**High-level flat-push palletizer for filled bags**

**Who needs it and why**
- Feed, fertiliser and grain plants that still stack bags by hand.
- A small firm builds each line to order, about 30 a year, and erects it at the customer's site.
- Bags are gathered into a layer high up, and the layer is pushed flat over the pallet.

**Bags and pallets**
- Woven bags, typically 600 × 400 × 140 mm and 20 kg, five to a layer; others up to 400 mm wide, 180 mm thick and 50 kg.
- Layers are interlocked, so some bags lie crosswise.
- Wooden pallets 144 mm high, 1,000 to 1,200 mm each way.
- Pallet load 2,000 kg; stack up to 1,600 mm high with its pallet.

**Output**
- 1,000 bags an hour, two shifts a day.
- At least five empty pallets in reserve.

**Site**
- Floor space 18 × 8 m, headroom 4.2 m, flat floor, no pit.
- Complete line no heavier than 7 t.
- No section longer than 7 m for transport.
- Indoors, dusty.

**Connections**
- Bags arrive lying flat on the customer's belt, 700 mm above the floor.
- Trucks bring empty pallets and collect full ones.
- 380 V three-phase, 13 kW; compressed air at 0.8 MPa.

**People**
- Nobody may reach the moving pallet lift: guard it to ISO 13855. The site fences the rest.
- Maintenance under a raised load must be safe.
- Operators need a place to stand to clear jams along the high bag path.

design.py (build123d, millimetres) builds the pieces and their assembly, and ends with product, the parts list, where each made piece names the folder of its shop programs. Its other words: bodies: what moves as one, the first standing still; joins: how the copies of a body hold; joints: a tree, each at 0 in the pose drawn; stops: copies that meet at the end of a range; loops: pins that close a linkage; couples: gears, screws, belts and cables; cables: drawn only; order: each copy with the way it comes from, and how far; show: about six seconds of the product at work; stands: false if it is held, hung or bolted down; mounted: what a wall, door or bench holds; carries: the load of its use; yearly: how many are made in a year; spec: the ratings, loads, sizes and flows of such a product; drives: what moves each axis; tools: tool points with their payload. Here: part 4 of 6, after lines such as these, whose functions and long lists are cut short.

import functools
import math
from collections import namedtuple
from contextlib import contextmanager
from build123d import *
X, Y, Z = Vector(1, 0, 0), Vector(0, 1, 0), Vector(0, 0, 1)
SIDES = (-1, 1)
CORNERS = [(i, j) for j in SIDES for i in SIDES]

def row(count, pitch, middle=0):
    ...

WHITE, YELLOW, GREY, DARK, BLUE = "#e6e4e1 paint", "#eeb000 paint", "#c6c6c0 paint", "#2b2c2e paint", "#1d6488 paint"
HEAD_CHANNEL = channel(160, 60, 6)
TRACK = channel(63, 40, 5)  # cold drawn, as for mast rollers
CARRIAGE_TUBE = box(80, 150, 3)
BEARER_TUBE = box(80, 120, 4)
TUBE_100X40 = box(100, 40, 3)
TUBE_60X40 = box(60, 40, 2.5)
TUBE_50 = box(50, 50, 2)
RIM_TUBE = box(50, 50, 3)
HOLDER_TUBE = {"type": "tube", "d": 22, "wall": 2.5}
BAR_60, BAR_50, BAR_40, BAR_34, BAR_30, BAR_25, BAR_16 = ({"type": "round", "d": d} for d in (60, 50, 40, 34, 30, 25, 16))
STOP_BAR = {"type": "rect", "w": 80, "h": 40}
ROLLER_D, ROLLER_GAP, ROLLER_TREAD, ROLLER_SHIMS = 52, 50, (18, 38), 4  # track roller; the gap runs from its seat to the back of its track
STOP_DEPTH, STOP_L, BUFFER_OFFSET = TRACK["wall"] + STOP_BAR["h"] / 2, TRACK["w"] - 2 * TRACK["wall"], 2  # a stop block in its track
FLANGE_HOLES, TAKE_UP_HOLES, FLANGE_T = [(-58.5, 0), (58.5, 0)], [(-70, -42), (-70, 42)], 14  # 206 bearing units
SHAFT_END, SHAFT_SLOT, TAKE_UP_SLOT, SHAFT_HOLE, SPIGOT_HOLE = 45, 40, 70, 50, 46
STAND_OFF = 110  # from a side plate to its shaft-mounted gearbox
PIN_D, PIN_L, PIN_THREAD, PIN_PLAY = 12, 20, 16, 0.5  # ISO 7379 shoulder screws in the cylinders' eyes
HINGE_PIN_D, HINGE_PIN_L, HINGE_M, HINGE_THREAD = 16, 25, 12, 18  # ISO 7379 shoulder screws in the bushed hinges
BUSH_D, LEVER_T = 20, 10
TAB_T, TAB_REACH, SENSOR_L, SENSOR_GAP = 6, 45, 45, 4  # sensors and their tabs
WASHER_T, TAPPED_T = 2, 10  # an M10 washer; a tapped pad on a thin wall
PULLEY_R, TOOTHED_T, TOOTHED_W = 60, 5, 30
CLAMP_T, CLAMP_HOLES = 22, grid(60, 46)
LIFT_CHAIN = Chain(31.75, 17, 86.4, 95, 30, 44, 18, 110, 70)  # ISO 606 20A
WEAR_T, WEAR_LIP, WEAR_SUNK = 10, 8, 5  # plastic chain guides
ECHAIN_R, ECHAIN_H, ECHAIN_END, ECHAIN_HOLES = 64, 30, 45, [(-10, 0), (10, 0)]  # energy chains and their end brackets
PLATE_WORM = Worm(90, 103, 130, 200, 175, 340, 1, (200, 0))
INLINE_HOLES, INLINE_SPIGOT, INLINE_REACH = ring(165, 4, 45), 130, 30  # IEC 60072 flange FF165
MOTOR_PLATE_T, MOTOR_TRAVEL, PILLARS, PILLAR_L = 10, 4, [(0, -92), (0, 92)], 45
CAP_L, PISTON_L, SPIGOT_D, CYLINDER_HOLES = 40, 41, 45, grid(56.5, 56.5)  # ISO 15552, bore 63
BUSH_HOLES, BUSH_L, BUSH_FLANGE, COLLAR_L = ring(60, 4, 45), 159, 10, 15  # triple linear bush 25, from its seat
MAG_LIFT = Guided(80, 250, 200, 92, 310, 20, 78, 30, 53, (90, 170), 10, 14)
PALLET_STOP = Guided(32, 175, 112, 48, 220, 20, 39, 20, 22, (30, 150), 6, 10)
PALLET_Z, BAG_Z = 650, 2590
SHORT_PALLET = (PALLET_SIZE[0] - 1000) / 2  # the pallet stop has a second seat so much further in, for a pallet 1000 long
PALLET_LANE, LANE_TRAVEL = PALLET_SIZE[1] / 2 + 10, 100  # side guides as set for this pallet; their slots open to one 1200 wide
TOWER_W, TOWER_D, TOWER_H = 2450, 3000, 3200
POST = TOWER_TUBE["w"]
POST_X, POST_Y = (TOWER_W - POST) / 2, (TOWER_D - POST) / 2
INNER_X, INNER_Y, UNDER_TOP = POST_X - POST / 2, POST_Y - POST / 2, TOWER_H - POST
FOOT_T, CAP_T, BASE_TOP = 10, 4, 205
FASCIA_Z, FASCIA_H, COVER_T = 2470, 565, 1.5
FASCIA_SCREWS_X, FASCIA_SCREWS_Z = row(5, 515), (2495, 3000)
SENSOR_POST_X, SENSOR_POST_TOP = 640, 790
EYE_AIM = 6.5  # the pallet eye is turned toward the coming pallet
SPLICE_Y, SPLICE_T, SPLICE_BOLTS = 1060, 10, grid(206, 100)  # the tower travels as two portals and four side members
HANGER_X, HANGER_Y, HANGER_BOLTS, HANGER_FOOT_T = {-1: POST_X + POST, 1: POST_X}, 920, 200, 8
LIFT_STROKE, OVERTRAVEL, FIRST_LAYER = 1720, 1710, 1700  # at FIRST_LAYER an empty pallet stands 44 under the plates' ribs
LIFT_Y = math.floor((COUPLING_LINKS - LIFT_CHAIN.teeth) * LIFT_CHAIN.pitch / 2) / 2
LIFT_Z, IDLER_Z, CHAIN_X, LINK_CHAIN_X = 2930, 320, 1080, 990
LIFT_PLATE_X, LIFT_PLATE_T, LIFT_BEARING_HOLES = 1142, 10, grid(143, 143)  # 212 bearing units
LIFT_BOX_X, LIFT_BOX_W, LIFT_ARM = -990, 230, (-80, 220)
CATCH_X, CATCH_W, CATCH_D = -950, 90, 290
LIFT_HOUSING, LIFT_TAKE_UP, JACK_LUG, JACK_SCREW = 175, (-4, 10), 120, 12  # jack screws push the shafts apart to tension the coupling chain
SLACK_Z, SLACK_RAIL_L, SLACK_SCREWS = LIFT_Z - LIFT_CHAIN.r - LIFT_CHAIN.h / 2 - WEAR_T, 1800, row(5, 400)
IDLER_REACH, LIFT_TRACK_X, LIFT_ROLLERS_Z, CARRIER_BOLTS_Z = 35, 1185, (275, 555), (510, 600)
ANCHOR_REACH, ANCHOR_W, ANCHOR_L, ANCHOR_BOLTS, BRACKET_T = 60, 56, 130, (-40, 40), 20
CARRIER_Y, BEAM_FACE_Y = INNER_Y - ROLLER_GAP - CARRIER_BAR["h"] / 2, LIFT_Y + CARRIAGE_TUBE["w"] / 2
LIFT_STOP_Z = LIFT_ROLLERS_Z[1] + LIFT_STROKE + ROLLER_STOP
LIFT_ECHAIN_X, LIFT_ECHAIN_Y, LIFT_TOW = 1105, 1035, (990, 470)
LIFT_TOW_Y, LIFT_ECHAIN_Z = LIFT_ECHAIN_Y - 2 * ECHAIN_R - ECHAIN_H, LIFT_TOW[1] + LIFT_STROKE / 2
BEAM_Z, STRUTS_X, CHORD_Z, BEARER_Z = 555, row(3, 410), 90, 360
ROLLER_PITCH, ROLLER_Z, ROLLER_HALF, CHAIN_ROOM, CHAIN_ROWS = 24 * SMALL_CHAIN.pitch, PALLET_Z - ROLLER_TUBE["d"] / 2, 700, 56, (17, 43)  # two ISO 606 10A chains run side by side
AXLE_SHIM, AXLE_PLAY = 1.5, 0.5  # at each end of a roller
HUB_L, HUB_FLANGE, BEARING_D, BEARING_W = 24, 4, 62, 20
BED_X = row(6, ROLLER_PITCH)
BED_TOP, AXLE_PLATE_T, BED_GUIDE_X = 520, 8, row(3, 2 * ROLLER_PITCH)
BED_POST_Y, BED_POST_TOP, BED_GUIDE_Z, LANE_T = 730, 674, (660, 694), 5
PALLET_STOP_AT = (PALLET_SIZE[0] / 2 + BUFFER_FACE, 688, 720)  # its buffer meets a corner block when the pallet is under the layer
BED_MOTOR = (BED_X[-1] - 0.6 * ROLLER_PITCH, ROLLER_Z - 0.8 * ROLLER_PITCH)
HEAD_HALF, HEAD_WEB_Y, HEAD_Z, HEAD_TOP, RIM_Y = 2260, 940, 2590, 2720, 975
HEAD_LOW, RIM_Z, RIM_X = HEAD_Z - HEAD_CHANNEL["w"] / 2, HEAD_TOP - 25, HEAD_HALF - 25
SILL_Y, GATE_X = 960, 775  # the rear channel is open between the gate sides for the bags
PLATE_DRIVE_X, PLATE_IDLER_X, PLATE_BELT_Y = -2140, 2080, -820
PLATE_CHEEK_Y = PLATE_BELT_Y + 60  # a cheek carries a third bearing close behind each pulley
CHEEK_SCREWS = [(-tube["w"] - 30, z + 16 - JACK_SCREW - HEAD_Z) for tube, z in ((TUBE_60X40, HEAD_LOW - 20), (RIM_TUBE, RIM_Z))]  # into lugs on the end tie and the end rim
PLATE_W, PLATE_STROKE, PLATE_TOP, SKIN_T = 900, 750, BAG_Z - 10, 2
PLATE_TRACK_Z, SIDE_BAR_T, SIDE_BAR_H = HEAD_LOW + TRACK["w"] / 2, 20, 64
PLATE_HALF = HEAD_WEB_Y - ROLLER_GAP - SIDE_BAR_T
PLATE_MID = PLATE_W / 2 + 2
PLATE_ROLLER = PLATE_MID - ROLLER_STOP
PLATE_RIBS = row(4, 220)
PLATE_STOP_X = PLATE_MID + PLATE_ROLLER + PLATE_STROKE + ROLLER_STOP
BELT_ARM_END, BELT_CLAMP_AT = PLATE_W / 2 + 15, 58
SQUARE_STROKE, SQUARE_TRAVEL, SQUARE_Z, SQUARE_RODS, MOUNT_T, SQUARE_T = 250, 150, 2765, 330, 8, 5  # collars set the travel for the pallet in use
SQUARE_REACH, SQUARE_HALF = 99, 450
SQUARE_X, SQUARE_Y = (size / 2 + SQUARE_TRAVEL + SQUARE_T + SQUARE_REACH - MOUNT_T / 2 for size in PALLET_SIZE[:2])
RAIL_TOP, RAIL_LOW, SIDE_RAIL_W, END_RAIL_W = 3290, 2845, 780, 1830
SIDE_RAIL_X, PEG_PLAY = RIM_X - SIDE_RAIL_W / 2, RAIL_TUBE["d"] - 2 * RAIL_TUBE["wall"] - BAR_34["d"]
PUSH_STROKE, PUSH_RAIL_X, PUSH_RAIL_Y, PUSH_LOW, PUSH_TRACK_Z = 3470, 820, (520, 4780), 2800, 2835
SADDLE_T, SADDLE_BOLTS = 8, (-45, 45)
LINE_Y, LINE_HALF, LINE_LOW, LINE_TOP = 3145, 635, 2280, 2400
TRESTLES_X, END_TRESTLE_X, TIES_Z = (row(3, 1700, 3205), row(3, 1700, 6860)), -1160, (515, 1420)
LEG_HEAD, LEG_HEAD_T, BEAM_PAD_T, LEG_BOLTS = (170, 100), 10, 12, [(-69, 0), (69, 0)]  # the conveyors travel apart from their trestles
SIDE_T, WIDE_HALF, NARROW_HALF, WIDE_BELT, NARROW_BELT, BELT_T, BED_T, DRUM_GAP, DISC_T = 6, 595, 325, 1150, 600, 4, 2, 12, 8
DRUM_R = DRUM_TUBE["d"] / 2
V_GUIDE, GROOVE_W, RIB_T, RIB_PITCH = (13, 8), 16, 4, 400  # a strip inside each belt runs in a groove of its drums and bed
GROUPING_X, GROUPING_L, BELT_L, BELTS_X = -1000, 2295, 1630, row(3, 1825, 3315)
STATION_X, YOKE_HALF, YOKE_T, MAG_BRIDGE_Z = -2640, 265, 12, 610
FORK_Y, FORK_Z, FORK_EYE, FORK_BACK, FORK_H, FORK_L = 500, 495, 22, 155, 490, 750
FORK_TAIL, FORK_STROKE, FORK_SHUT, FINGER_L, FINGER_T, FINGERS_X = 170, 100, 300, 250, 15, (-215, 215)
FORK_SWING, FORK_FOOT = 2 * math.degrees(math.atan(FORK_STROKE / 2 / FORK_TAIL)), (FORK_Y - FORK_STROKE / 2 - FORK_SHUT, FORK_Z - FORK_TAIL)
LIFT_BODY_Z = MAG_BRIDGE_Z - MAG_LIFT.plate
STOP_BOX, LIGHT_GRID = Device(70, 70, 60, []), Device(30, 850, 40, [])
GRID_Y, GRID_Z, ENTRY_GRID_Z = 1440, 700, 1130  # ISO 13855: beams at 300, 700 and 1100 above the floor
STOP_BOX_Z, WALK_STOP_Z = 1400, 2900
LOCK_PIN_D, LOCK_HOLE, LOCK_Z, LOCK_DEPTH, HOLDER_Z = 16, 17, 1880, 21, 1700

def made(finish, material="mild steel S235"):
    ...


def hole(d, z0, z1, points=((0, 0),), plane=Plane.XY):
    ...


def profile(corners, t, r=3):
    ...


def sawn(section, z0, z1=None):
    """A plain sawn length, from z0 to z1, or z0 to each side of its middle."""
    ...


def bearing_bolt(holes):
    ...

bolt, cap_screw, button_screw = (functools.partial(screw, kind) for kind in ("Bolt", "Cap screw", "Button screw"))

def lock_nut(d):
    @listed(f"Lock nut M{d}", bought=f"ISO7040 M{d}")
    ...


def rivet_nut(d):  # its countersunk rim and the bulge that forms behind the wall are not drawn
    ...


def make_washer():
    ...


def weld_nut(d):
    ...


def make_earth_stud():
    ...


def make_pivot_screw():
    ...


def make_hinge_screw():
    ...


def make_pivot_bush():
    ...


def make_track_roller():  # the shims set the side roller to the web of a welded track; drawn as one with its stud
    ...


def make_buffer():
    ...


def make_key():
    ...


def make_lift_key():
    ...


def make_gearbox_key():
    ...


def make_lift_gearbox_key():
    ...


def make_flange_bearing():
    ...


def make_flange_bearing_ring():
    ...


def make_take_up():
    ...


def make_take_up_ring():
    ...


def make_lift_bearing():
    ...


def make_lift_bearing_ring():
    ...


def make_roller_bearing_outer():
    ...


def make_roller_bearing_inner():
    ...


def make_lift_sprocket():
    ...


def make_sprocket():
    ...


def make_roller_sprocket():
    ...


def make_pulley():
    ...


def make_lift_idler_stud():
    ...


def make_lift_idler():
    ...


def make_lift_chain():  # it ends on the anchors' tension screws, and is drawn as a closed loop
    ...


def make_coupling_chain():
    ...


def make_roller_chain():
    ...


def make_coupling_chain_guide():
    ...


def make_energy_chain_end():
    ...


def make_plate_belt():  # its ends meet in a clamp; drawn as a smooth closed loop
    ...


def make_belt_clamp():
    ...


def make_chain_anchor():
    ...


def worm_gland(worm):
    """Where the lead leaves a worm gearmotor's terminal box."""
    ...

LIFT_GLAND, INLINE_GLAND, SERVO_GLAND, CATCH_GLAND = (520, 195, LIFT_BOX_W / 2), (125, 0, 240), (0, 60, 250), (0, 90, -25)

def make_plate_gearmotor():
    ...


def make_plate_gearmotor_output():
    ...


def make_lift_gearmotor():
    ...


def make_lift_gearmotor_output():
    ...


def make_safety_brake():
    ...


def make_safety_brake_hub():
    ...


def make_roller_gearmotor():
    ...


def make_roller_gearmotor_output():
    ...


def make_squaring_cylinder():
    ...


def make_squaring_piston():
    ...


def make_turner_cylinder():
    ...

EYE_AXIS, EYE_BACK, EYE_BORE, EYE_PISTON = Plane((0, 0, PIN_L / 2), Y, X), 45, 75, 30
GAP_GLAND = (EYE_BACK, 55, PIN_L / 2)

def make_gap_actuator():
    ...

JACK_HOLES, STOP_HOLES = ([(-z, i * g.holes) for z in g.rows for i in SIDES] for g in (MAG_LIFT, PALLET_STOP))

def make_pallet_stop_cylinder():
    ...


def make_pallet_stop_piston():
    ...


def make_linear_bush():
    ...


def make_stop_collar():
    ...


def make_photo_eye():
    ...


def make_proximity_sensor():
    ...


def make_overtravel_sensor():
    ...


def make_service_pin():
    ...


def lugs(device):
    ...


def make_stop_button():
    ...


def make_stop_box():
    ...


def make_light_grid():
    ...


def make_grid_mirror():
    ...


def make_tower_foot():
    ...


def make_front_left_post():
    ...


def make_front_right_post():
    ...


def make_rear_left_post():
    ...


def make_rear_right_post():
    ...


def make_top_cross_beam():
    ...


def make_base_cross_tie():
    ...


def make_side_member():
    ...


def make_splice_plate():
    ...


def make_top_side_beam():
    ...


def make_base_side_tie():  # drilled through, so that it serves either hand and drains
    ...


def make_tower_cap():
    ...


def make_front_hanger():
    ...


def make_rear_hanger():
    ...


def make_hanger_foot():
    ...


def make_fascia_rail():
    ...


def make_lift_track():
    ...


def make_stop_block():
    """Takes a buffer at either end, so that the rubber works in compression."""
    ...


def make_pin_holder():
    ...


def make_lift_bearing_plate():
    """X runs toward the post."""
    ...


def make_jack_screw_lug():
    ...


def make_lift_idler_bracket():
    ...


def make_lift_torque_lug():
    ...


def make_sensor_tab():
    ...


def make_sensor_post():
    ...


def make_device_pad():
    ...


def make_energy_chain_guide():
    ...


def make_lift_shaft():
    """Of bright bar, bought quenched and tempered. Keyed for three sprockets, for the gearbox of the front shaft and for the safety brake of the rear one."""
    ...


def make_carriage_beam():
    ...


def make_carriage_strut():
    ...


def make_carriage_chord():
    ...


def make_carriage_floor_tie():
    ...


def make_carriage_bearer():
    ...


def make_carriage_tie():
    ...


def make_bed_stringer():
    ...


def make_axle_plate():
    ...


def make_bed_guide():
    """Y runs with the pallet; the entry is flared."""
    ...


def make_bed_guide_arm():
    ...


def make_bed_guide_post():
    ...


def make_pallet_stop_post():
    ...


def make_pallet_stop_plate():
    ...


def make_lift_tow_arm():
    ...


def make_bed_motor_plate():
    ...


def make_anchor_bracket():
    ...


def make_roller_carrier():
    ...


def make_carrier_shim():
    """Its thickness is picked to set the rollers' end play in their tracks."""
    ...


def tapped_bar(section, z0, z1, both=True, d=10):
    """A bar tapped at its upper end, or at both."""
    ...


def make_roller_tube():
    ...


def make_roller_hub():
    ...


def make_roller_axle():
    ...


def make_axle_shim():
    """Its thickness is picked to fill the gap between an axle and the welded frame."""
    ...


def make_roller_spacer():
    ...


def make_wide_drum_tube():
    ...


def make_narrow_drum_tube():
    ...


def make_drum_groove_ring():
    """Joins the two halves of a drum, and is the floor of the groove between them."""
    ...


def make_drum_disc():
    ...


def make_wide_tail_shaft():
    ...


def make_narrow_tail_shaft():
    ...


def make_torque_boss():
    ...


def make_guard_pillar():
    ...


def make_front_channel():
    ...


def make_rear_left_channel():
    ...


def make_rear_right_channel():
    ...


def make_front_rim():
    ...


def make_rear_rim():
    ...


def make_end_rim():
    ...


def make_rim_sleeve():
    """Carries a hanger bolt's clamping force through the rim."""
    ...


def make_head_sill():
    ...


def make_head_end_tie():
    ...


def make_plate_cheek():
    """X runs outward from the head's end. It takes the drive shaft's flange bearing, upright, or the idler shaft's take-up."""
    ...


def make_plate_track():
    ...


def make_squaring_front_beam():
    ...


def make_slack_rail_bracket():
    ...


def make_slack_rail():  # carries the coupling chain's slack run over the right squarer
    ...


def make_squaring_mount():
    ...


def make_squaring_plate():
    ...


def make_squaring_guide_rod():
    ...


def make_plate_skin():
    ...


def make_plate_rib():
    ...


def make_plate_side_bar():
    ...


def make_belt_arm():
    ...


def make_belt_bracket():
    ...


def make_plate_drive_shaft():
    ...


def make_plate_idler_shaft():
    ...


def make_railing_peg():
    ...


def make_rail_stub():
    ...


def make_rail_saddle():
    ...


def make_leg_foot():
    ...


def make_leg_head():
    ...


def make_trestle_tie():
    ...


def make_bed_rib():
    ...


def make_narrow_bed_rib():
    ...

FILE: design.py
@made(WHITE)
def make_lifting_yoke():
    (y, z), low = FORK_FOOT, LIFT_BODY_Z - MAG_LIFT.rows[1] - 20
    outline = [(y - 45, low), (y - 20, z - 20), (y + 20, z - 20), (y + 40, low + 45), (FORK_Y + FORK_EYE, FORK_Z - FORK_EYE), (FORK_Y + FORK_EYE, FORK_Z + FORK_EYE)]
    with BuildPart() as p:
        profile([*outline, *[(-a, b) for a, b in reversed(outline)]], YOKE_T, 5)
        hole(10, 0, YOKE_T, [(a, LIFT_BODY_Z + b) for b, a in JACK_HOLES])
        hole(HINGE_M, 0, YOKE_T, [(j * FORK_Y, FORK_Z) for j in SIDES])
    return p.part


@made(WHITE)
def make_yoke_tie():
    return sawn(TUBE_60X40, YOKE_HALF - YOKE_T)


@made(WHITE)
def make_fork_cylinder_boss():
    return tapped_bar(BAR_30, 0, SIDE_BAR_T + PIN_PLAY, False)


@made(WHITE)
def make_fork_arm():
    """Shut, with X running outward from its pivot. Its upright passes outside the widest pallet; the fingers' tips lie past centre, so the stack keeps it shut."""
    e, pin, top = FORK_EYE, (FORK_STROKE / 2, -FORK_TAIL), FORK_H + TUBE_60X40["w"]
    with BuildPart() as p:
        profile([(-e, e), (-e, -12), (pin[0] - 18, pin[1] - 18), (pin[0] + 18, pin[1] - 18), (pin[0] + 10, -e),
                 (FORK_BACK + 34, -e), (FORK_BACK + 28, top), (FORK_BACK, top), (FORK_BACK, e)], SIDE_BAR_T, 11)
        hole(BUSH_D, 0, SIDE_BAR_T)
        hole(10, 0, SIDE_BAR_T, [pin])
    return p.part


@made(YELLOW)
def make_fork_bar():
    return sawn(TUBE_60X40, FORK_L / 2)


@made(YELLOW)
def make_fork_finger():  # reaches 100 under the deck of a pallet 1000 wide, and 200 under one of 1200
    with BuildPart() as p:
        profile([(0, -30), (FINGER_L, -18), (FINGER_L, 18), (0, 30)], FINGER_T, 8)
    return p.part

# ---------------------------------------------------------------- Placing, joining and ordering

PLACES, BODIES, MOUNTED, GLANDS, SENSORS, DEVICES, ECHAINS = {}, {"frame": []}, [], {}, [], [], {}
JOINS, ORDER, JOINTS, STOPS, LOOPS, COUPLES, DRIVES, CABLES = ([] for _ in range(8))
current = {"body": "frame", "weldment": None}


def at(x, y, z, w=Z, u=X):
    """The place whose own Z points along w, and whose own X along u."""
    return Plane((x, y, z), u, w).location


def along_x(x, y, z):
    return at(x, y, z, X, Y)


def along_y(x, y, z):
    return at(x, y, z, Y, -X)


def facing(x, y, z):
    return at(x, y, z, -Y, X)


def upright(x, y, z, outward):
    return at(x, y, z, outward, Z.cross(outward))


def axis(place):
    return Plane(place).z_dir


def xyz(vector):
    return [round(v, 5) + 0.0 for v in vector]


def both_faces(middle, half):
    """The two places at half to each side along Z, looking outward."""
    return [middle * Rot(turn, 0, 0) * Pos(0, 0, half) for turn in (0, 180)]


@contextmanager
def body(name):
    outer, current["body"] = current["body"], name
    yield
    current["body"] = outer


@contextmanager
def aside(name, *path):
    """What is fitted inside is built up on its own, and then brought in; the path leads from its place outward."""
    first = len(ORDER)
    yield
    ORDER[first:] = [{"group": name, "steps": ORDER[first:]}, {"put": [f"@{name}"], "path": [xyz(move) for move in path]}]


@contextmanager
def welded():
    """Each piece fitted inside is MIG welded to those before it that it meets."""
    current["weldment"] = []
    yield
    current["weldment"] = None


def copy_of(make, place):
    PLACES.setdefault(make.title, []).append(place)
    name = f"{make.title}-{len(PLACES[make.title])}"
    BODIES.setdefault(current["body"], []).append(name)
    if current["weldment"] is not None:
        shape = place * make()
        room = shape.bounding_box()
        for other, other_shape, other_room in current["weldment"]:
            shared = sorted(min(b, d) - max(a, c) for a, b, c, d in zip(room.min, room.max, other_room.min, other_room.max))
            if shared[0] > -0.15 and shared[1] > 1 and shape.distance_to(other_shape) < 0.15:
                JOINS.append([name, other, "weld"])
        current["weldment"].append((name, shape, room))
    return name


def fit(make, *places, come=None):
    """Copies of a piece. They come from the offset or along the path given, or else along their own Z."""
    names, steps = [copy_of(make, place) for place in places], {}
    for name, place in zip(names, places):
        path = come if isinstance(come, list) else [come] if isinstance(come, Vector) else [axis(place) * (come or getattr(make, "travel", 100))]
        steps.setdefault(str([xyz(move) for move in path]), {"put": [], "path": [xyz(move) for move in path]})["put"].append(name)
    ORDER.extend(steps.values())
    return names


def fasten(make, place, z, points, come=None):
    return fit(make, *[place * Pos(x, y, z) for x, y in points], come=come)


def lock_nuts(d, place, z, points=((0, 0),), come=30):
    for x, y in points:
        fit(lock_nut(d), place * Pos(x, y, z) * Rot(180, 0, 0), come=come)


def bolted(d, length, place, z, points, behind, *way_out):
    """Through bolts whose heads bear at z, with lock nuts at behind."""
    fasten(bolt(d, length), place, z, points)
    lock_nuts(d, place, behind, points, [-axis(place) * (length - z + behind + 2), *way_out])


def rivet_nuts(d, host, *places):
    """Sets each in the copy of the host that lies there."""
    for place in places:
        gaps = [(spot * host()).distance_to(place.position) for spot in PLACES[host.title]]
        JOINS.append([*fit(rivet_nut(d), place, come=60), f"{host.title}-{gaps.index(min(gaps)) + 1}", "crimp"])  # upset with a setting tool
    return places


def unit(fixed, moving, place, moves, moved=None, come=None):
    """A bought unit: one part on the body in hand, the other on the body that moves against it."""
    names = fit(fixed, place, come=come)
    with body(moves):
        names.append(copy_of(moving, moved or place))
    ORDER[-1]["put"].append(names[1])
    return names


def wind(make, place):
    """A chain or belt, threaded round its wheels and then closed."""
    ORDER.append({"put": [copy_of(make, place)], "in_place": "threaded"})
    return ORDER[-1]["put"][0]


def joint(name, kind, place, span=None, **more):
    JOINTS.append({"name": name, "type": kind, "on": current["body"], "moves": name, "at": xyz(place.position), "axis": xyz(axis(place)),
                   **({"range": list(span)} if span else {}), **more})


def stop(name, value, *between):
    STOPS.append({"joint": name, "at": value, "between": list(between)})


def drive(name, by, rated, speed, overload=2.0, **more):
    DRIVES.append({"joint": name, "by": list(by), "rated": round(rated), "peak": round(rated * overload), "speed": round(speed), **more})


def air_force(bore):
    return 0.6 * math.pi * bore ** 2 / 4 * 0.9  # at 0.6 MPa, less friction; a peak is at the full 0.8 MPa


def couple(follows, driver, between, belt, **more):
    COUPLES.append({"follows": follows, "drive": driver, "between": list(between), "belt": belt, **more})


def sensor_tab(name, make, place, come):
    fit(make_sensor_tab, place, come=come)
    SENSORS.append((name, make, place))


def device_pads(name, make, place):
    """For a stop button's box or a light grid's column on that face."""
    device = STOP_BOX if make is make_stop_box else LIGHT_GRID
    fasten(make_device_pad, place, 0, lugs(device))
    DEVICES.append((name, make, device, place * Pos(0, 0, MOUNT_T)))


def earth_stud(name, place):
    fit(make_earth_stud, place)
    gland(f"{name} earth", place, (0, 0, make_earth_stud().bounding_box().max.Z))


def sensors():
    """Screws the sensors and safety devices to the tabs and pads welded on so far."""
    while SENSORS:
        name, make, place = SENSORS.pop(0)
        fit(make, place, come=-50)
        gland(name, place, (0, 0, -25))
    while DEVICES:
        name, make, device, seat = DEVICES.pop(0)
        case, = fit(make, seat, come=250)
        fasten(cap_screw(5, 10), seat, 4, lugs(device), 250)
        if make is make_stop_box:
            JOINS.append([*fit(make_stop_button, seat * Pos(0, 0, device.d)), case, "clamp"])
        if make is not make_grid_mirror:
            gland(name, seat, (0, -device.h / 2, 22))


# ---------------------------------------------------------------- Units that repeat

def keyed(make, axle, middle, stations, key=make_key):
    """Wheels keyed and clamped to a shaft, from its middle outward."""
    wheels = {}
    for z in sorted(stations, key=abs):
        fit(key, middle * Pos(0, 0, z), come=Plane(middle).y_dir * 40)
        wheels[z], = fit(make, middle * Pos(0, 0, z), come=math.copysign(800, z))
        JOINS.append([wheels[z], axle, "clamp"])
    return [wheels[z] for z in stations]


def weld_nuts(middle, half, holes):
    """Behind two side plates, where no spanner reaches, for the bolts of a shaft's bearings."""
    fit(weld_nut(bearing_bolt(holes)), *[seat * Pos(x, y, 0) * Rot(180, 0, 30) for seat in both_faces(middle, half) for x, y in holes], come=20)


BEARING_UNITS = {"flange": (make_flange_bearing, make_flange_bearing_ring, FLANGE_HOLES, FLANGE_T, 14, 40),
                 "take-up": (make_take_up, make_take_up_ring, TAKE_UP_HOLES, FLANGE_T, 10, 35),
                 "lift": (make_lift_bearing, make_lift_bearing_ring, LIFT_BEARING_HOLES, 20, 16, 55)}


def bearings(name, axle, middle, half, kind="flange", wall=0, nut_way=(), away=None):
    """A shaft's hinge, and its two bearing units on the side plates: bolted into weld nuts, or through that wall to lock nuts."""
    housing, inner, holes, height, d, length = BEARING_UNITS[kind]
    for seat in both_faces(middle, half):
        JOINS.append([unit(housing, inner, seat, name, come=[axis(seat) * (SHAFT_END + 2), away] if away else 400)[1], axle, "clamp"])
        for point in holes:
            if wall:
                bolted(d, length, seat, height, [point], -wall, *nut_way)
            else:
                fasten(bolt(d, length - 5), seat, height, [point])
    joint(name, "hinge", middle)


def torque_boss(middle, half, worm, turn=0):
    fit(make_torque_boss, middle * Rot(0, 0, turn) * Pos(*worm.arm, half))


def gland(name, place, point):
    GLANDS[name] = (place * Pos(point)).position


def shaft_gearmotor(name, case, output, worm, middle, half, turn=0):
    seat = middle * Pos(0, 0, half + STAND_OFF)
    with body(name):
        fit(make_gearbox_key, seat * Pos(0, 0, worm.w / 2), come=Plane(seat).y_dir * 40)
    by = unit(case, output, seat * Rot(0, 0, turn), name, seat, 300)
    fasten(bolt(10, 20), seat * Rot(0, 0, turn), 8, [worm.arm])
    gland(name, seat * Rot(0, 0, turn), worm_gland(worm))
    if worm is PLATE_WORM:
        gland(f"{name} encoder", seat * Rot(0, 0, turn) * Pos(-14, -26, 0), worm_gland(worm))
    return by


def chain_between(make, a, b):
    return wind(make, Plane(a, Vector(b) - Vector(a), Y).location)


def guard_pillars(seat):
    fasten(make_guard_pillar, seat * Rot(180, 0, 0), MOTOR_PLATE_T, PILLARS)


def chain_gearmotor(name, case, output, seat, chain, driven, wheel, centre, guard=None, guard_path=None):
    """A flange gearmotor whose sprocket drives a wheel about centre (x, z) by a chain."""
    by, back = unit(case, output, seat, name, come=60), seat * Rot(180, 0, 0)
    for point in INLINE_HOLES:
        bolted(10, 35, back, MOTOR_PLATE_T, [point], -12, ((back * Pos(point)).position - seat.position) / 5)
    pinion = seat * Pos(0, 0, -INLINE_REACH)
    with body(name):
        small, = fit(make_sprocket, pinion, come=-50)
    JOINS.append([small, by[1], "clamp"])
    joint(name, "hinge", along_y(*pinion.position))
    couple(name, driven, (small, wheel), chain_between(chain, pinion.position, (centre[0], pinion.position.Y, centre[1])))
    gland(name, seat, INLINE_GLAND)
    gland(f"{name} lead", seat * Pos(60, 0, 0), INLINE_GLAND)
    if guard:
        lid = Plane(seat.position - axis(seat) * (MOTOR_PLATE_T + PILLAR_L), (centre[0] - seat.position.X, 0, centre[1] - seat.position.Z), -axis(seat)).location
        fit(guard, lid, come=guard_path)
        fasten(button_screw(6, 10), lid, COVER_T, [(y, x) for x, y in PILLARS])
    return by


def roller(name, middle, half, tube, hub, axle, fixing, wall):
    """A roller on two self-aligning bearings and a fixed axle; gives its sprocket."""
    ends = both_faces(middle, half - CHAIN_ROOM)
    with aside(name, Z * 250):
        with body(name), welded():
            fit(tube, middle)
            hubs = fit(hub, *ends)
            wheel, = fit(make_roller_sprocket, ends[0])
        spindle, = fit(axle, middle, come=3 * half)
        for seat, end in zip(hubs, ends):
            inner, outer = unit(make_roller_bearing_inner, make_roller_bearing_outer, end * Pos(0, 0, -BEARING_W), name)
            JOINS.extend([[inner, spindle, "press"], [outer, seat, "press"]])  # the standing inner ring is a light fit; its spacer leaves it end play
        fit(make_roller_spacer, *ends)
    fit(make_axle_shim, *both_faces(middle, half - AXLE_SHIM), come=Z * 150)
    fit(fixing, *both_faces(middle, half + wall), come=80 if half == ROLLER_HALF else None)
    joint(name, "hinge", middle)
    return wheel


def link_rollers(names, wheels, stations, y, z, chain):
    for k in range(1, len(names)):
        line = y + CHAIN_ROWS[(k - 1) % 2]
        couple(names[k], names[k - 1], (wheels[k], wheels[k - 1]), chain_between(chain, (stations[k - 1], line, z), (stations[k], line, z)))


def pallet_conveyor(name, stations, fixing, wall, motor, *guard):
    names = [f"{name} roller {k + 1}" for k in range(len(stations))]
    wheels = [roller(n, along_y(x, 0, ROLLER_Z), ROLLER_HALF, make_roller_tube, make_roller_hub, make_roller_axle, fixing, wall) for n, x in zip(names, stations)]
    link_rollers(names, wheels, stations, ROLLER_HALF - CHAIN_ROOM, ROLLER_Z, make_roller_chain)
    by = chain_gearmotor(f"{name} motor", make_roller_gearmotor, make_roller_gearmotor_output, motor, make_roller_chain, names[-1], wheels[-1], (stations[-1], ROLLER_Z), *guard)
    drive(names[0], by, 98, 420)  # 0.51 m/s


def drum(name, middle, half, axle, kind, path=None):
    with aside(name, *(path or [Plane(middle).y_dir * 170])), body(name), welded():
        fit(make_drum_groove_ring, middle)
        fit(make_drum_disc, *both_faces(middle, GROOVE_W / 2))
        shell, _ = fit(make_wide_drum_tube if half == WIDE_HALF else make_narrow_drum_tube, *both_faces(middle, 0))
        fit(make_drum_disc, *both_faces(middle, half - DRUM_GAP - DISC_T - 6))
        spindle, = fit(axle, middle, come=4 * half)
    bearings(name, spindle, middle, half + SIDE_T, kind)
    return shell


def belt_frame(head, length, half, side, bed, worm, turn, flip=0):
    """Side plates and slider bed; head lies on the head drum's axis, X toward the tail and Z to the front."""
    fit(side, head * Pos(0, 0, half), head * Pos(0, 0, -half - SIDE_T), come=Z * 200)
    weld_nuts(head, half, FLANGE_HOLES)
    weld_nuts(head * Pos(length, 0, 0), half, TAKE_UP_HOLES)
    top, span = head * Rot(flip, 0, 0), length - 3 * DRUM_R
    bays = math.ceil(span / RIB_PITCH)
    fit(make_bed_rib if half == WIDE_HALF else make_narrow_bed_rib,
        *[top * at(x, DRUM_R - 0.5 - BED_T, 0, X, -Z) for x in row(bays + 1, span / bays, length / 2)], come=Z * 200)
    fit(bed, *[top * at(length / 2, 0, 0, Y, Z * j) for j in SIDES], come=200)
    torque_boss(head * Rot(0, 180, 0), half + SIDE_T, worm, turn)


def belt_drive(name, head, length, half, axle, belt, case, output, worm, turn, torque, rpm, head_path=None):
    middle = head * Rot(0, 180, 0)
    driver = drum(name, middle, half, axle, "flange", head_path)
    tail = drum(f"{name} tail", head * Pos(length, 0, 0), half, make_wide_tail_shaft if half == WIDE_HALF else make_narrow_tail_shaft, "take-up")
    drive(name, shaft_gearmotor(name, case, output, worm, middle, half + SIDE_T, turn), torque, 6 * rpm)
    couple(f"{name} tail", name, (tail, driver), wind(belt, head))


def rod_slide(name, mount, wall, cylinder, piston, rod, spread, reach, stroke, span, speed, elbow=-1):
    """A 63 cylinder between two guide rods, pushing along the mount's Z; gives the face that the rods end on. Collars on the rods can shorten its stroke."""
    by = end = unit(cylinder, piston, mount, name, mount * Pos(0, 0, -span[0]), [-axis(mount) * 30, -Plane(mount).y_dir * 6, -axis(mount) * reach])
    fasten(cap_screw(8, 16), mount, wall, CYLINDER_HOLES)
    for i in SIDES:
        seat = mount * Pos(i * spread, 0, 0) * Rot(180, 0, 0)
        bush, = fit(make_linear_bush, seat)
        fasten(cap_screw(6, 16), seat, BUSH_FLANGE, BUSH_HOLES)
        with body(name):
            guide, = fit(rod, mount * Pos(i * spread, 0, reach), come=-reach - BUSH_L - 20)
            if span[1] - span[0] < stroke:
                end = (*fit(make_stop_collar, seat * Pos(0, 0, BUSH_L + span[1]), come=stroke), bush)
                JOINS.append([end[0], guide, "clamp"])
    joint(name, "slide", mount, span)
    drive(name, by, air_force(63), speed, 1.3, brake=cylinder is make_turner_cylinder)  # the turner's brake is a check valve
    for k, (z, pair) in enumerate(((CAP_L / 2, by), (1.5 * CAP_L + PISTON_L + stroke, end))):
        stop(name, span[k], *pair)
        gland(f"{name} {k}", mount, (8 * elbow, 44, -z))
    return mount * Pos(0, 0, reach)


def swing_cylinder(name, cylinder, piston, foot, pin, shut, stroke, bore, swung, speed, come=None):
    """A cylinder or screw actuator between a pivot on the body in hand and one on the body that it swings."""
    seat = Plane(foot.position, pin.position - foot.position, axis(foot)).location
    out = round((pin.position - foot.position).length - shut, 3)
    with body(f"{name} cylinder"):
        by = unit(cylinder, piston, seat, name, seat * Pos(out, 0, 0), come)
        joint(name, "slide", seat * Rot(0, 90, 0), (0 - out, stroke - out))
    fit(make_pivot_screw, foot, come=40)
    with body(swung):
        fit(make_pivot_screw, pin, come=40)
    joint(f"{name} cylinder", "hinge", foot, (-3, 3))
    LOOPS.append({"between": [name, swung], "at": xyz(pin.position), "axis": xyz(axis(pin))})
    if cylinder is make_gap_actuator:
        drive(name, by, 2500, speed, 1.2, brake=True)  # its screw locks itself
        gland(name, seat, GAP_GLAND)
    else:
        drive(name, by, air_force(bore), speed, 1.3)
    for k, x in enumerate((EYE_BACK + 15, EYE_BORE + EYE_PISTON + stroke + 20)):
        stop(name, k * stroke - out, *by)
        gland(f"{name} {k}", seat, (x, 0, PIN_L / 2 + bore / 2 + 4))


def pivot(lugs, middle, half, swung, play=PIN_PLAY):
    """Bronze bushes in two lugs, and the shoulder screws that go through them into the piece between them."""
    for lug, seat in zip(lugs, both_faces(middle, half)):
        JOINS.append([fit(make_pivot_bush, seat, come=25)[0], lug, "press"])
    with body(swung):
        fit(make_hinge_screw, *both_faces(middle, half - play), come=45)


def stop_block(place, ways, *path):
    """A block with a buffer toward each of those ways, which lie along its X."""
    with aside(f"stop {len(PLACES.get(make_stop_block.title, ())) + 1}", *path):
        fit(make_stop_block, place)
        middle = (place * Pos(0, BUFFER_OFFSET, 0)).position
        return fit(make_buffer, *[at(*(middle + way * STOP_BAR["w"] / 2), way, axis(place)) for way in ways])


def track_stop(back, inward, across, *ways):
    """A stop block in a track, bolted through both flanges; back lies on the track's back."""
    place = at(*(Vector(back) + inward * STOP_DEPTH), across, inward.cross(across))
    buffers = stop_block(place, ways, inward * 100 if ways[1:] else -ways[0] * 150)
    bolted(10, 80, place, TRACK["w"] / 2, [(0, 0)], -TRACK["w"] / 2, inward * 150)
    return buffers


def energy_chain(name, *ends):
    """The fixed and the moving end bracket of the energy chain to that body; Y leads into the chain."""
    for owner, end in zip(("frame", name), ends):
        with body(owner):
            fit(make_energy_chain_end, end, come=60)
            fasten(button_screw(6, 10), end, 4, ECHAIN_HOLES, 60)
    ECHAINS[name] = ends


# ---------------------------------------------------------------- Modules

POSTS = dict(zip(CORNERS, (make_front_left_post, make_front_right_post, make_rear_left_post, make_rear_right_post)))
LIFT_SEATS = {-1: along_x(LIFT_BOX_X, -LIFT_Y, LIFT_Z), 1: at(CATCH_X, LIFT_Y, LIFT_Z, -X, -Y)}  # of the gearbox and of the safety brake


def jack_seats(j):
    return [at(i * (LIFT_PLATE_X + LIFT_PLATE_T + JACK_SCREW), j * (LIFT_Y - JACK_LUG), LIFT_Z, -Y * j, -Z * i * j) for i in SIDES]


def portal(j):
    """Two posts with their cross beams, the stubs of the side beams, and what carries a lift shaft and its chains."""
    MOUNTED.extend(fit(make_tower_foot, *[at(i * POST_X, j * POST_Y, 0) for i in SIDES]))
    for i in SIDES:
        fit(POSTS[i, j], at(i * POST_X, j * POST_Y, 0))
        fit(make_base_side_tie, at(i * POST_X, 0, BASE_TOP - POST / 2, Y * j, X * i), come=X * i * 300)
        fit(make_top_side_beam, at(i * POST_X, 0, TOWER_H - POST / 2, Y * j), come=Z * 300)
    for make, z in ((make_base_cross_tie, BASE_TOP), (make_top_cross_beam, TOWER_H)):
        fit(make, along_x(0, j * POST_Y, z - POST / 2), come=Y * j * 300)
        fit(make_splice_plate, *[at(i * POST_X, j * SPLICE_Y, z - POST / 2, Y * j) for i in SIDES], come=-100)
    for i in SIDES:
        inward = -X * i * 300
        fit(make_tower_cap, at(i * POST_X, j * (TOWER_D / 2 - CAP_T), TOWER_H - POST / 2, Y * j))
        fit(make_lift_track, at(i * LIFT_TRACK_X, j * INNER_Y, 0, Z, -X * j), come=-inward)
        fit(make_lift_bearing_plate, at(i * (LIFT_PLATE_X + LIFT_PLATE_T / 2) - j * LIFT_PLATE_T / 2, j * LIFT_Y, LIFT_Z, X * j, Y * j), come=inward)
        fit(make_lift_idler_bracket, at(i * (CHAIN_X + IDLER_REACH), j * LIFT_Y, IDLER_Z, X * i, Y * i), come=inward)
        device_pads("rear grid" if j > 0 else "front grid", make_light_grid if i > 0 else make_grid_mirror, upright(i * INNER_X, j * GRID_Y, GRID_Z, -X * i))
    fit(make_jack_screw_lug, *[seat * Pos(0, 16 - JACK_SCREW, -TAPPED_T) for seat in jack_seats(j)])
    device_pads("exit grid", make_light_grid if j > 0 else make_grid_mirror, upright(TOWER_W / 2, j * GRID_Y, GRID_Z, X))
    fit(make_lift_torque_lug, LIFT_SEATS[j] * Pos(*LIFT_ARM, -LIFT_PLATE_T), come=Z * 300)


def tower():
    with aside("front portal", -Y * 600), welded():
        portal(-1)
        fit(make_fascia_rail, *[along_y(0, COVER_T - TOWER_D / 2, z) for z in FASCIA_SCREWS_Z], come=-100)
        fit(make_sensor_post, at(SENSOR_POST_X, 20 - INNER_Y, 0))
        eye = at(SENSOR_POST_X - TUBE_60X40["w"] / 2, 25 - INNER_Y, SENSOR_POST_TOP - 25, Y, -Z) * Rot(-EYE_AIM, 0, 0) * Pos(0, TAB_REACH, 0)
        sensor_tab("pallet eye", make_photo_eye, eye, Z * 100)  # it sees the shortest pallet for its last 20 before the stop
        device_pads("tower stop", make_stop_box, upright(TOWER_W / 2, -GRID_Y, STOP_BOX_Z, X))
        parked = [at((TOWER_W + HOLDER_TUBE["d"]) / 2, y, HOLDER_Z) for y in row(2, 70, -POST_Y)]
        holders = fit(make_pin_holder, *parked)
    with aside("rear portal", Y * 600), welded():
        portal(1)
        earth_stud("tower", at(POST_X + 107, POST_Y, FOOT_T))
        for name, make, z in (("lift down", make_proximity_sensor, 0), ("lift up", make_proximity_sensor, FIRST_LAYER),  # they see the rear right chain anchor
                              ("overtravel", make_overtravel_sensor, OVERTRAVEL + ANCHOR_L / 2)):
            sensor_tab(name, make, at(INNER_X - TAB_REACH, LIFT_Y + LIFT_CHAIN.r + ANCHOR_W / 2 + SENSOR_GAP + SENSOR_L, BEAM_Z + z, -Y, Z), -X * 100)
    for k, seat in enumerate(seat for j in SIDES for seat in jack_seats(j)):
        with aside(f"jack screw {k + 1}", axis(seat) * 85):
            fit(bolt(12, 80), seat * Pos(0, 0, 80 + LIFT_HOUSING / 2 - JACK_LUG))
            fit(lock_nut(12), seat, come=-50)
    for i, side in zip(SIDES, ("left", "right")):
        for z, level in ((BASE_TOP, "base"), (TOWER_H, "top")):
            middle = along_y(i * POST_X, 0, z - POST / 2)
            with aside(f"{side} {level} member", X * i * 600), welded():
                fit(make_side_member, middle)
                fit(make_splice_plate, *both_faces(middle, SPLICE_Y - SPLICE_T))
                if z == TOWER_H:
                    for j in SIDES:
                        fit(make_rear_hanger if j > 0 else make_front_hanger, at(i * HANGER_X[j], j * HANGER_Y, 0), come=X * i * 300)
                        fit(make_hanger_foot, at(i * HANGER_X[j], j * HANGER_Y, HEAD_TOP, Z, X * j), come=-100)
                    fit(make_tower_cap, at(i * HANGER_X[-1], -HANGER_Y, TOWER_H - 10 - CAP_T))
                elif i > 0:
                    fit(make_energy_chain_guide, at(LIFT_ECHAIN_X, LIFT_ECHAIN_Y + TRACK["wall"], 0, Z, -X))
            for splice in both_faces(middle, SPLICE_Y):
                bolted(12, 40, splice, SPLICE_T, SPLICE_BOLTS, -SPLICE_T)
    # Before anyone goes under the raised carriage, the pins go through the front right and rear left tracks, below its rollers.
    JOINS.extend([pin, holder, "rests"] for pin, holder in zip(fit(make_service_pin, *parked), holders))


def pallet_stop():
    """Drawn out of the way. It reaches in from the rear, and the empty pallet creeps against it."""
    name, seat, g = "pallet stop", facing(*PALLET_STOP_AT), PALLET_STOP
    by = unit(make_pallet_stop_cylinder, make_pallet_stop_piston, seat, name, come=Z * 200)
    fasten(cap_screw(g.screw, 45), seat * Plane.ZX.location, g.t / 2 - g.sunk, STOP_HOLES)
    with body(name):
        stop_block(seat * Pos(0, 0, g.plate + STOP_L / 2), [-X], Z * 200)
        fit(bolt(10, 80), seat * Pos(0, 0, g.plate + STOP_L))
    joint(name, "slide", seat, (0, g.stroke))
    drive(name, by, air_force(g.bore), 300, 1.3)
    for port, z in enumerate((70, g.length - 10)):
        stop(name, port * g.stroke, *by)
        gland(f"{name} {port}", seat, (g.w / 2, 0, -z))


def carriage():
    runs = [(i, j * LIFT_Y + LIFT_CHAIN.r) for i, j in CORNERS]
    posts = {j: [at(x, j * BED_POST_Y, BED_POST_TOP, Z, X * j) for x in BED_GUIDE_X] for j in SIDES}
    buffers = fit(make_buffer, *rivet_nuts(8, make_base_side_tie, *[at(i * LIFT_TRACK_X, j * CARRIER_Y, BASE_TOP) for i, j in CORNERS]))
    with body("lift"):
        with aside("carriage", Z * 800, -Y * 30, -X * 2600), welded():
            fit(make_carriage_chord, *[along_x(0, j * LIFT_Y, CHORD_Z) for j in SIDES])
            fit(make_carriage_floor_tie, *[along_y(x, 0, CHORD_Z) for x in STRUTS_X[::2]], come=Z * 200)
            fit(make_carriage_strut, *[at(x, j * LIFT_Y, 0) for x in STRUTS_X for j in SIDES])
            fit(make_carriage_bearer, *[along_y(x, 0, BEARER_Z) for x in STRUTS_X], come=Z * 300)
            fit(make_carriage_beam, *[at(0, j * LIFT_Y, BEAM_Z, X, -Y * j) for j in SIDES], come=Z * 200)
            fit(make_carriage_tie, along_x(0, -950, BEARER_Z - (BEARER_TUBE["h"] + TUBE_50["h"]) / 2), come=-Z * 100)
            fit(make_bed_stringer, *[along_x(0, j * (ROLLER_HALF + 25), BED_TOP - 50) for j in SIDES], come=Z * 200)
            fit(make_axle_plate, facing(0, -ROLLER_HALF, BED_TOP), along_y(0, ROLLER_HALF, BED_TOP), come=Z * 200)
            motor = at(BED_MOTOR[0], ROLLER_HALF - CHAIN_ROOM + CHAIN_ROWS[1] + INLINE_REACH, BED_MOTOR[1], Y)
            fit(make_bed_motor_plate, facing(*motor.position), come=-Z * 200)
            fit(make_anchor_bracket, *[along_x(i * (CHAIN_X - ANCHOR_REACH - BRACKET_T / 2) - BRACKET_T / 2, y, BEAM_Z) for i, y in runs], come=Z * 200)
            fit(make_bed_guide_post, *[top * Pos(0, 0, -BED_POST_TOP) for j in SIDES for top in posts[j]])
            fit(make_pallet_stop_post, at(PALLET_STOP_AT[0], BED_POST_Y, 0))
            fit(make_pallet_stop_plate, at(*PALLET_STOP_AT) * Pos(-SHORT_PALLET / 2, sum(PALLET_STOP.rows) / 2, -PALLET_STOP.t / 2 - TAPPED_T))
            fit(make_lift_tow_arm, at(LIFT_ECHAIN_X, LIFT_TOW_Y, LIFT_TOW[1], Y, Z))
        for k, (i, j) in enumerate(CORNERS):
            with aside(f"roller carrier {k + 1}", Z * (LIFT_STOP_Z + 70 - LIFT_ROLLERS_Z[0] + ROLLER_D / 2), X * i * 200):
                carrier, = fit(make_roller_carrier, at(i * LIFT_TRACK_X, j * CARRIER_Y, 0))
                rollers = fit(make_track_roller, *[at(i * LIFT_TRACK_X, j * (INNER_Y - ROLLER_GAP), z, Y * j) for z in LIFT_ROLLERS_Z])
            fit(make_carrier_shim, at(i * LIFT_TRACK_X, j * BEAM_FACE_Y, BEAM_Z, Y * j), come=X * i * 100)
            fit(cap_screw(12, 20), *[at(i * LIFT_TRACK_X, j * (BEAM_FACE_Y - CARRIAGE_TUBE["wall"]), z, -Y * j) for z in CARRIER_BOLTS_Z], come=130)
        pallet_conveyor("bed", BED_X, bolt(12, 25), AXLE_PLATE_T, motor)
        for j, name in zip(SIDES, ("front bed guide", "rear bed guide")):
            with aside(name, Z * 200), welded():
                fit(make_bed_guide, at(0, j * PALLET_LANE, sum(BED_GUIDE_Z) / 2, Y * j, Z * j))
                fit(make_bed_guide_arm, *posts[j])
            for make, z in ((make_washer, MOUNT_T), (bolt(10, 25), MOUNT_T + WASHER_T)):
                fit(make, *[top * Pos(0, 0, z) for top in posts[j]])
        pallet_stop()
    upper = [track_stop((i * LIFT_TRACK_X, j * INNER_Y, LIFT_STOP_Z), -Y * j, X * i, -Z)[0] for i, j in CORNERS]
    energy_chain("lift", facing(LIFT_ECHAIN_X, LIFT_ECHAIN_Y, LIFT_ECHAIN_Z), along_y(LIFT_ECHAIN_X, LIFT_TOW_Y, LIFT_TOW[1]))
    joint("lift", "slide", at(0, 0, PALLET_Z), (0, LIFT_STROKE))
    stop("lift", 0, carrier, buffers[-1])
    stop("lift", LIFT_STROKE, rollers[-1], upper[-1])


def lift_drive():
    anchors, links = [], []
    with body("lift"):
        for i, j in CORNERS:
            seat = at(i * (CHAIN_X - ANCHOR_REACH), j * LIFT_Y + LIFT_CHAIN.r, BEAM_Z, X * i, Y)
            anchors += fit(make_chain_anchor, seat, come=[Z * 300, -X * i * 500])
            fasten(bolt(16, 40), seat * Rot(180, 0, 0), BRACKET_T, [(0, v) for v in ANCHOR_BOLTS])
    for j, name in zip(SIDES, ("lift shaft", "rear lift shaft")):
        middle, seat = along_x(0, j * LIFT_Y, LIFT_Z), LIFT_SEATS[j]
        with aside(name, -Z * 160, -Y * j * 40, -Z * 400, -X * 80, -Y * j * 50):
            with body(name):
                axle, = fit(make_lift_shaft, middle)
                fit(make_lift_key if j > 0 else make_lift_gearbox_key, seat * Pos(0, 0, (CATCH_W if j > 0 else LIFT_BOX_W) / 2), come=Z * 40)
            if j > 0:  # it catches the rear of the carriage if the coupling chain parts, and all of it if the gearbox fails
                unit(make_safety_brake, make_safety_brake_hub, seat, name, come=400)
                gland("safety brake", seat, CATCH_GLAND)
            else:
                by = unit(make_lift_gearmotor, make_lift_gearmotor_output, seat, name, come=-600)
                drive("lift", by, 2400e3 / LIFT_CHAIN.r, 187, 1.6, brake=True)  # 2400 N m at 20.7 rpm; carriage and full pallet ask 2130
                gland("lift", seat, LIFT_GLAND)
                gland("lift encoder", seat * Pos(0, 0, 40), LIFT_GLAND)
            with body(name):
                *wheels, link = keyed(make_lift_sprocket, axle, middle, (-CHAIN_X, CHAIN_X, LINK_CHAIN_X), make_lift_key)
        bearings(name, axle, middle, LIFT_PLATE_X + LIFT_PLATE_T, "lift", LIFT_PLATE_T, [-Z * 400 if j > 0 else Y * 600])
        links.append(link)
        for i, wheel in zip(SIDES, wheels):
            idler = f"{name} idler {'left' if i < 0 else 'right'}"
            foot = at(i * (CHAIN_X + IDLER_REACH), j * LIFT_Y, IDLER_Z, -X * i, Y)
            lower = unit(make_lift_idler_stud, make_lift_idler, foot, idler)[1]
            lock_nuts(20, foot, -LIFT_PLATE_T)
            joint(idler, "hinge", along_x(*foot.position))
            chain = wind(make_lift_chain, at(i * CHAIN_X, j * LIFT_Y, IDLER_Z, X, Z))
            couple(idler, name, (lower, wheel), chain)
            if i < 0 and j < 0:
                couple(name, "lift", (wheel, anchors[0]), chain, ratio=math.degrees(1 / LIFT_CHAIN.r))
    for seat in LIFT_SEATS.values():
        bolted(16, 55, seat, 20, [LIFT_ARM], -LIFT_PLATE_T)
    couple("rear lift shaft", "lift shaft", links[::-1], wind(make_coupling_chain, along_x(LINK_CHAIN_X, -LIFT_Y, LIFT_Z)))


SQUARERS = {name: Rot(0, 0, turn) * at(0, -r - MOUNT_T / 2, SQUARE_Z, Y, -X)
            for name, turn, r in (("left squarer", -90, SQUARE_X), ("front squarer", 0, SQUARE_Y), ("right squarer", 90, SQUARE_X))}
RAILINGS = [(at(i * SIDE_RAIL_X, j * RIM_Y, HEAD_TOP), SIDE_RAIL_W) for i, j in CORNERS] + [(at(i * RIM_X, 0, HEAD_TOP, Z, Y), END_RAIL_W) for i in SIDES]


def cheek_seats(i):
    return [at(i * (HEAD_HALF + x), PLATE_CHEEK_Y, HEAD_Z + z, Y) for x, z in CHEEK_SCREWS]

def head():
    hung = [(x, j * RIM_Y) for i, j in CORNERS for x in row(2, HANGER_BOLTS, i * HANGER_X[j])]
    slack = at(LINK_CHAIN_X, 0, SLACK_Z, Z, Y)
    with aside("head", -Z * 150, -X * 3800):
        with welded():
            fit(make_head_sill, along_x(0, SILL_Y, HEAD_LOW - 40))
            fit(make_head_end_tie, *[along_y(i * (HEAD_HALF - 30), 0, HEAD_LOW - 20) for i in SIDES], come=Z * 100)
            fit(make_front_channel, at(0, -HEAD_WEB_Y, HEAD_Z, X, Z), come=Z * 200)
            for make in (make_rear_left_channel, make_rear_right_channel):
                fit(make, at(0, HEAD_WEB_Y, HEAD_Z, X, -Z), come=Z * 200)
            fit(make_plate_track, *[at(0, j * HEAD_WEB_Y, PLATE_TRACK_Z, X, Z * j) for j in SIDES], come=Z * 300)
            fit(make_front_rim, along_x(0, -RIM_Y, RIM_Z), come=Z * 100)
            fit(make_rear_rim, *[at(0, RIM_Y, RIM_Z, X * i, Y * i) for i in SIDES], come=Z * 100)
            fit(make_end_rim, *[along_y(i * x, 0, RIM_Z) for x in (RIM_X, SQUARE_X) for i in SIDES], come=Z * 100)
            fit(make_jack_screw_lug, *[seat * Pos(0, 16 - JACK_SCREW, -TAPPED_T) for i in SIDES for seat in cheek_seats(i)])
            fasten(make_rim_sleeve, at(0, 0, HEAD_TOP), 0, hung)
            fit(make_railing_peg, *[place * Pos(x, 0, 0) for place, width in RAILINGS for x in row(2, width - PEG_PLAY)])
            fit(make_squaring_front_beam, along_x(0, -SQUARE_Y, RIM_Z), come=Z * 100)
            fit(make_slack_rail_bracket, *[facing(LINK_CHAIN_X, y, RIM_Z) for y in row(4, 460, SIDE_T / 2)], come=X * 100)
            fit(make_slack_rail, slack * Pos(0, 0, -MOUNT_T))
            fit(make_squaring_mount, *SQUARERS.values(), come=Z * 100)
            fit(make_rail_stub, *[at(i * PUSH_RAIL_X, RIM_Y, 0) for i in SIDES])
            fit(make_rail_saddle, *[at(i * PUSH_RAIL_X, RIM_Y, PUSH_LOW - SADDLE_T) for i in SIDES])
            weld_nuts(facing(PLATE_DRIVE_X, 0, HEAD_Z), HEAD_WEB_Y, FLANGE_HOLES)
            torque_boss(facing(PLATE_DRIVE_X, 0, HEAD_Z), HEAD_WEB_Y + SIDE_T, PLATE_WORM)
            sensor_tab("layer eye", make_photo_eye, at(200, SILL_Y, HEAD_LOW - 80 - TAB_REACH, -Y, -X), -Z * 100)
            sensor_tab("plates open", make_proximity_sensor, at(PLATE_W + PLATE_STROKE - 10, SILL_Y - 40 - TAB_REACH, PLATE_TOP - SIDE_BAR_H - SENSOR_GAP - SENSOR_L, Z, -X), -Y * 100)
        fit(make_coupling_chain_guide, slack)
        fasten(button_screw(6, 10), slack, WEAR_SUNK, [(x, 0) for x in SLACK_SCREWS])
    for x, y in hung:
        fit(bolt(12, 80), at(x, y, HEAD_TOP + HANGER_FOOT_T), come=[Z * 85, -Y * math.copysign(150, y)])
    lock_nuts(12, at(0, 0, HEAD_TOP), -RIM_TUBE["h"] - HEAD_CHANNEL["wall"], hung, 18)


def cheek_bearing(name, x, kind):
    """The bearing behind a plate pulley, on a cheek that is screwed on once the sliding plates are in; gives its inner ring."""
    housing, inner, holes, height, d, length = BEARING_UNITS[kind]
    i, back = SIDES[x > 0], at(x, PLATE_CHEEK_Y, HEAD_Z, Y, Z if kind == "flange" else X)
    with aside(f"{name} cheek", Y * 200), welded():
        fit(make_plate_cheek, at(i * HEAD_HALF, PLATE_CHEEK_Y + SIDE_T / 2, HEAD_Z, -Y * i, X * i) * Pos(0, 0, -SIDE_T / 2))
        fit(weld_nut(d), *[back * Pos(point) * Rot(180, 0, 30) for point in holes], come=20)
    fit(cap_screw(12, 20), *[seat * Pos(0, 0, SIDE_T) for seat in cheek_seats(i)])
    _, collar = unit(housing, inner, back * Pos(0, 0, SIDE_T), name)
    fasten(bolt(d, length - 5), back, SIDE_T + height, holes, come=100)
    return collar


def sliding_plates():
    def buffers(x, *ways):
        """In the front track, beside the belt that pulls."""
        return track_stop((x, -HEAD_WEB_Y, PLATE_TRACK_Z), Y, Z, *ways)

    (middle, _), clamps, pulleys, half = buffers(0, -X, X), [], [], HEAD_WEB_Y + SIDE_T
    for i, name in zip(SIDES, ("plates", "right plate")):
        x = i * PLATE_MID
        with aside(name, X * i * 2400), body(name):
            with welded():
                fit(make_plate_rib, *[along_y(x + rib, 0, PLATE_TOP - SKIN_T - 20) for rib in PLATE_RIBS])
                bars = [facing(x, -PLATE_HALF, PLATE_TRACK_Z), along_y(x, PLATE_HALF, PLATE_TRACK_Z)]
                fit(make_plate_side_bar, *bars)
                fit(make_belt_arm, at(x, PLATE_BELT_Y, PLATE_TOP - SKIN_T - 20, X * i, Y))
                fit(make_plate_skin, at(x, 0, PLATE_TOP - SKIN_T))
                corner = (x + i * BELT_ARM_END, PLATE_BELT_Y, HEAD_Z + i * (PULLEY_R + (TOOTHED_T - CLAMP_T) / 2))
                fit(make_belt_bracket, at(*corner, Y, X * i), come=X * i * 100)
            rollers = fit(make_track_roller, *[bar * Pos(k * PLATE_ROLLER, 0, SIDE_BAR_T) for bar in bars for k in SIDES])
            seat = at(*corner, Z * i, X * i) * Pos(BELT_CLAMP_AT, 0, 0)
            clamps += fit(make_belt_clamp, seat)
            fasten(cap_screw(6, 30), seat, CLAMP_T, CLAMP_HOLES)
        outer, = buffers(i * PLATE_STOP_X, -X * i)
        joint(name, "slide", at(x, 0, PLATE_TOP, X * i, Y), (0, PLATE_STROKE))
        if i < 0:
            stop(name, 0, rollers[1], middle)
            stop(name, PLATE_STROKE, rollers[0], outer)
    for name, x, make, kind, wall in (("plate shaft", PLATE_DRIVE_X, make_plate_drive_shaft, "flange", 0), ("plate idler", PLATE_IDLER_X, make_plate_idler_shaft, "take-up", SIDE_T)):
        centre, collar = facing(x, 0, HEAD_Z), cheek_bearing(name, x, kind)
        with body(name):
            pulleys += fit(make_pulley, facing(x, PLATE_BELT_Y, HEAD_Z), come=Z * 300)
            with aside(name, -Y * 2200):  # pushed through the channels, the pulley and the bearing behind it
                axle, = fit(make, centre)
                fit(make_key, facing(x, PLATE_BELT_Y, HEAD_Z), come=Z * 40)
        JOINS.extend([hub, axle, "clamp"] for hub in (pulleys[-1], collar))
        bearings(name, axle, centre, half, kind, wall)
    by = shaft_gearmotor("plate shaft", make_plate_gearmotor, make_plate_gearmotor_output, PLATE_WORM, facing(PLATE_DRIVE_X, 0, HEAD_Z), half)
    drive("plates", by, 90e3 / PULLEY_R, 600, brake=True)  # 90 N m at 95 rpm
    belt = wind(make_plate_belt, facing(PLATE_DRIVE_X, PLATE_BELT_Y, HEAD_Z))
    couple("plate shaft", "plates", (pulleys[0], clamps[0]), belt, ratio=-math.degrees(1 / PULLEY_R))
    couple("plate idler", "plate shaft", pulleys[::-1], belt)
    couple("right plate", "plate shaft", (clamps[1], pulleys[0]), belt, ratio=-math.radians(PULLEY_R))


def squarers():
    for name, mount in SQUARERS.items():
        face = rod_slide(name, mount, MOUNT_T, make_squaring_cylinder, make_squaring_piston, make_squaring_guide_rod, SQUARE_RODS, SQUARE_REACH, SQUARE_STROKE, (0, SQUARE_TRAVEL), 200)
        with body(name):
            fit(make_squaring_plate, face)
            fasten(button_screw(10, 20), face, SQUARE_T, [(x, 0) for x in row(3, SQUARE_RODS)])


FLAT_BELTS = [("grouping belt", GROUPING_X, GROUPING_L), *zip(("turning belt", "distributing belt", "pacing belt"), BELTS_X, [BELT_L] * 3)]


def leg_tops(*stations):
    """Where the pads under the bag line's beams stand on those trestles."""
    return [at(x, LINE_Y + j * LINE_HALF, (LINE_TOP - TUBE_100X40["h"] if x == END_TRESTLE_X else LINE_LOW) - BEAM_PAD_T, -Z) for x in stations for j in SIDES]


def trestle(x, leg):
    MOUNTED.extend(fit(make_leg_foot, *[at(x, LINE_Y + j * LINE_HALF, 0) for j in SIDES]))
    fit(leg, *[at(x, LINE_Y + j * LINE_HALF, 0) for j in SIDES])
    fit(make_trestle_tie, *[along_y(x, LINE_Y, z) for z in TIES_Z], come=X * 100)
    fit(make_leg_head, *leg_tops(x), come=Z * 100)
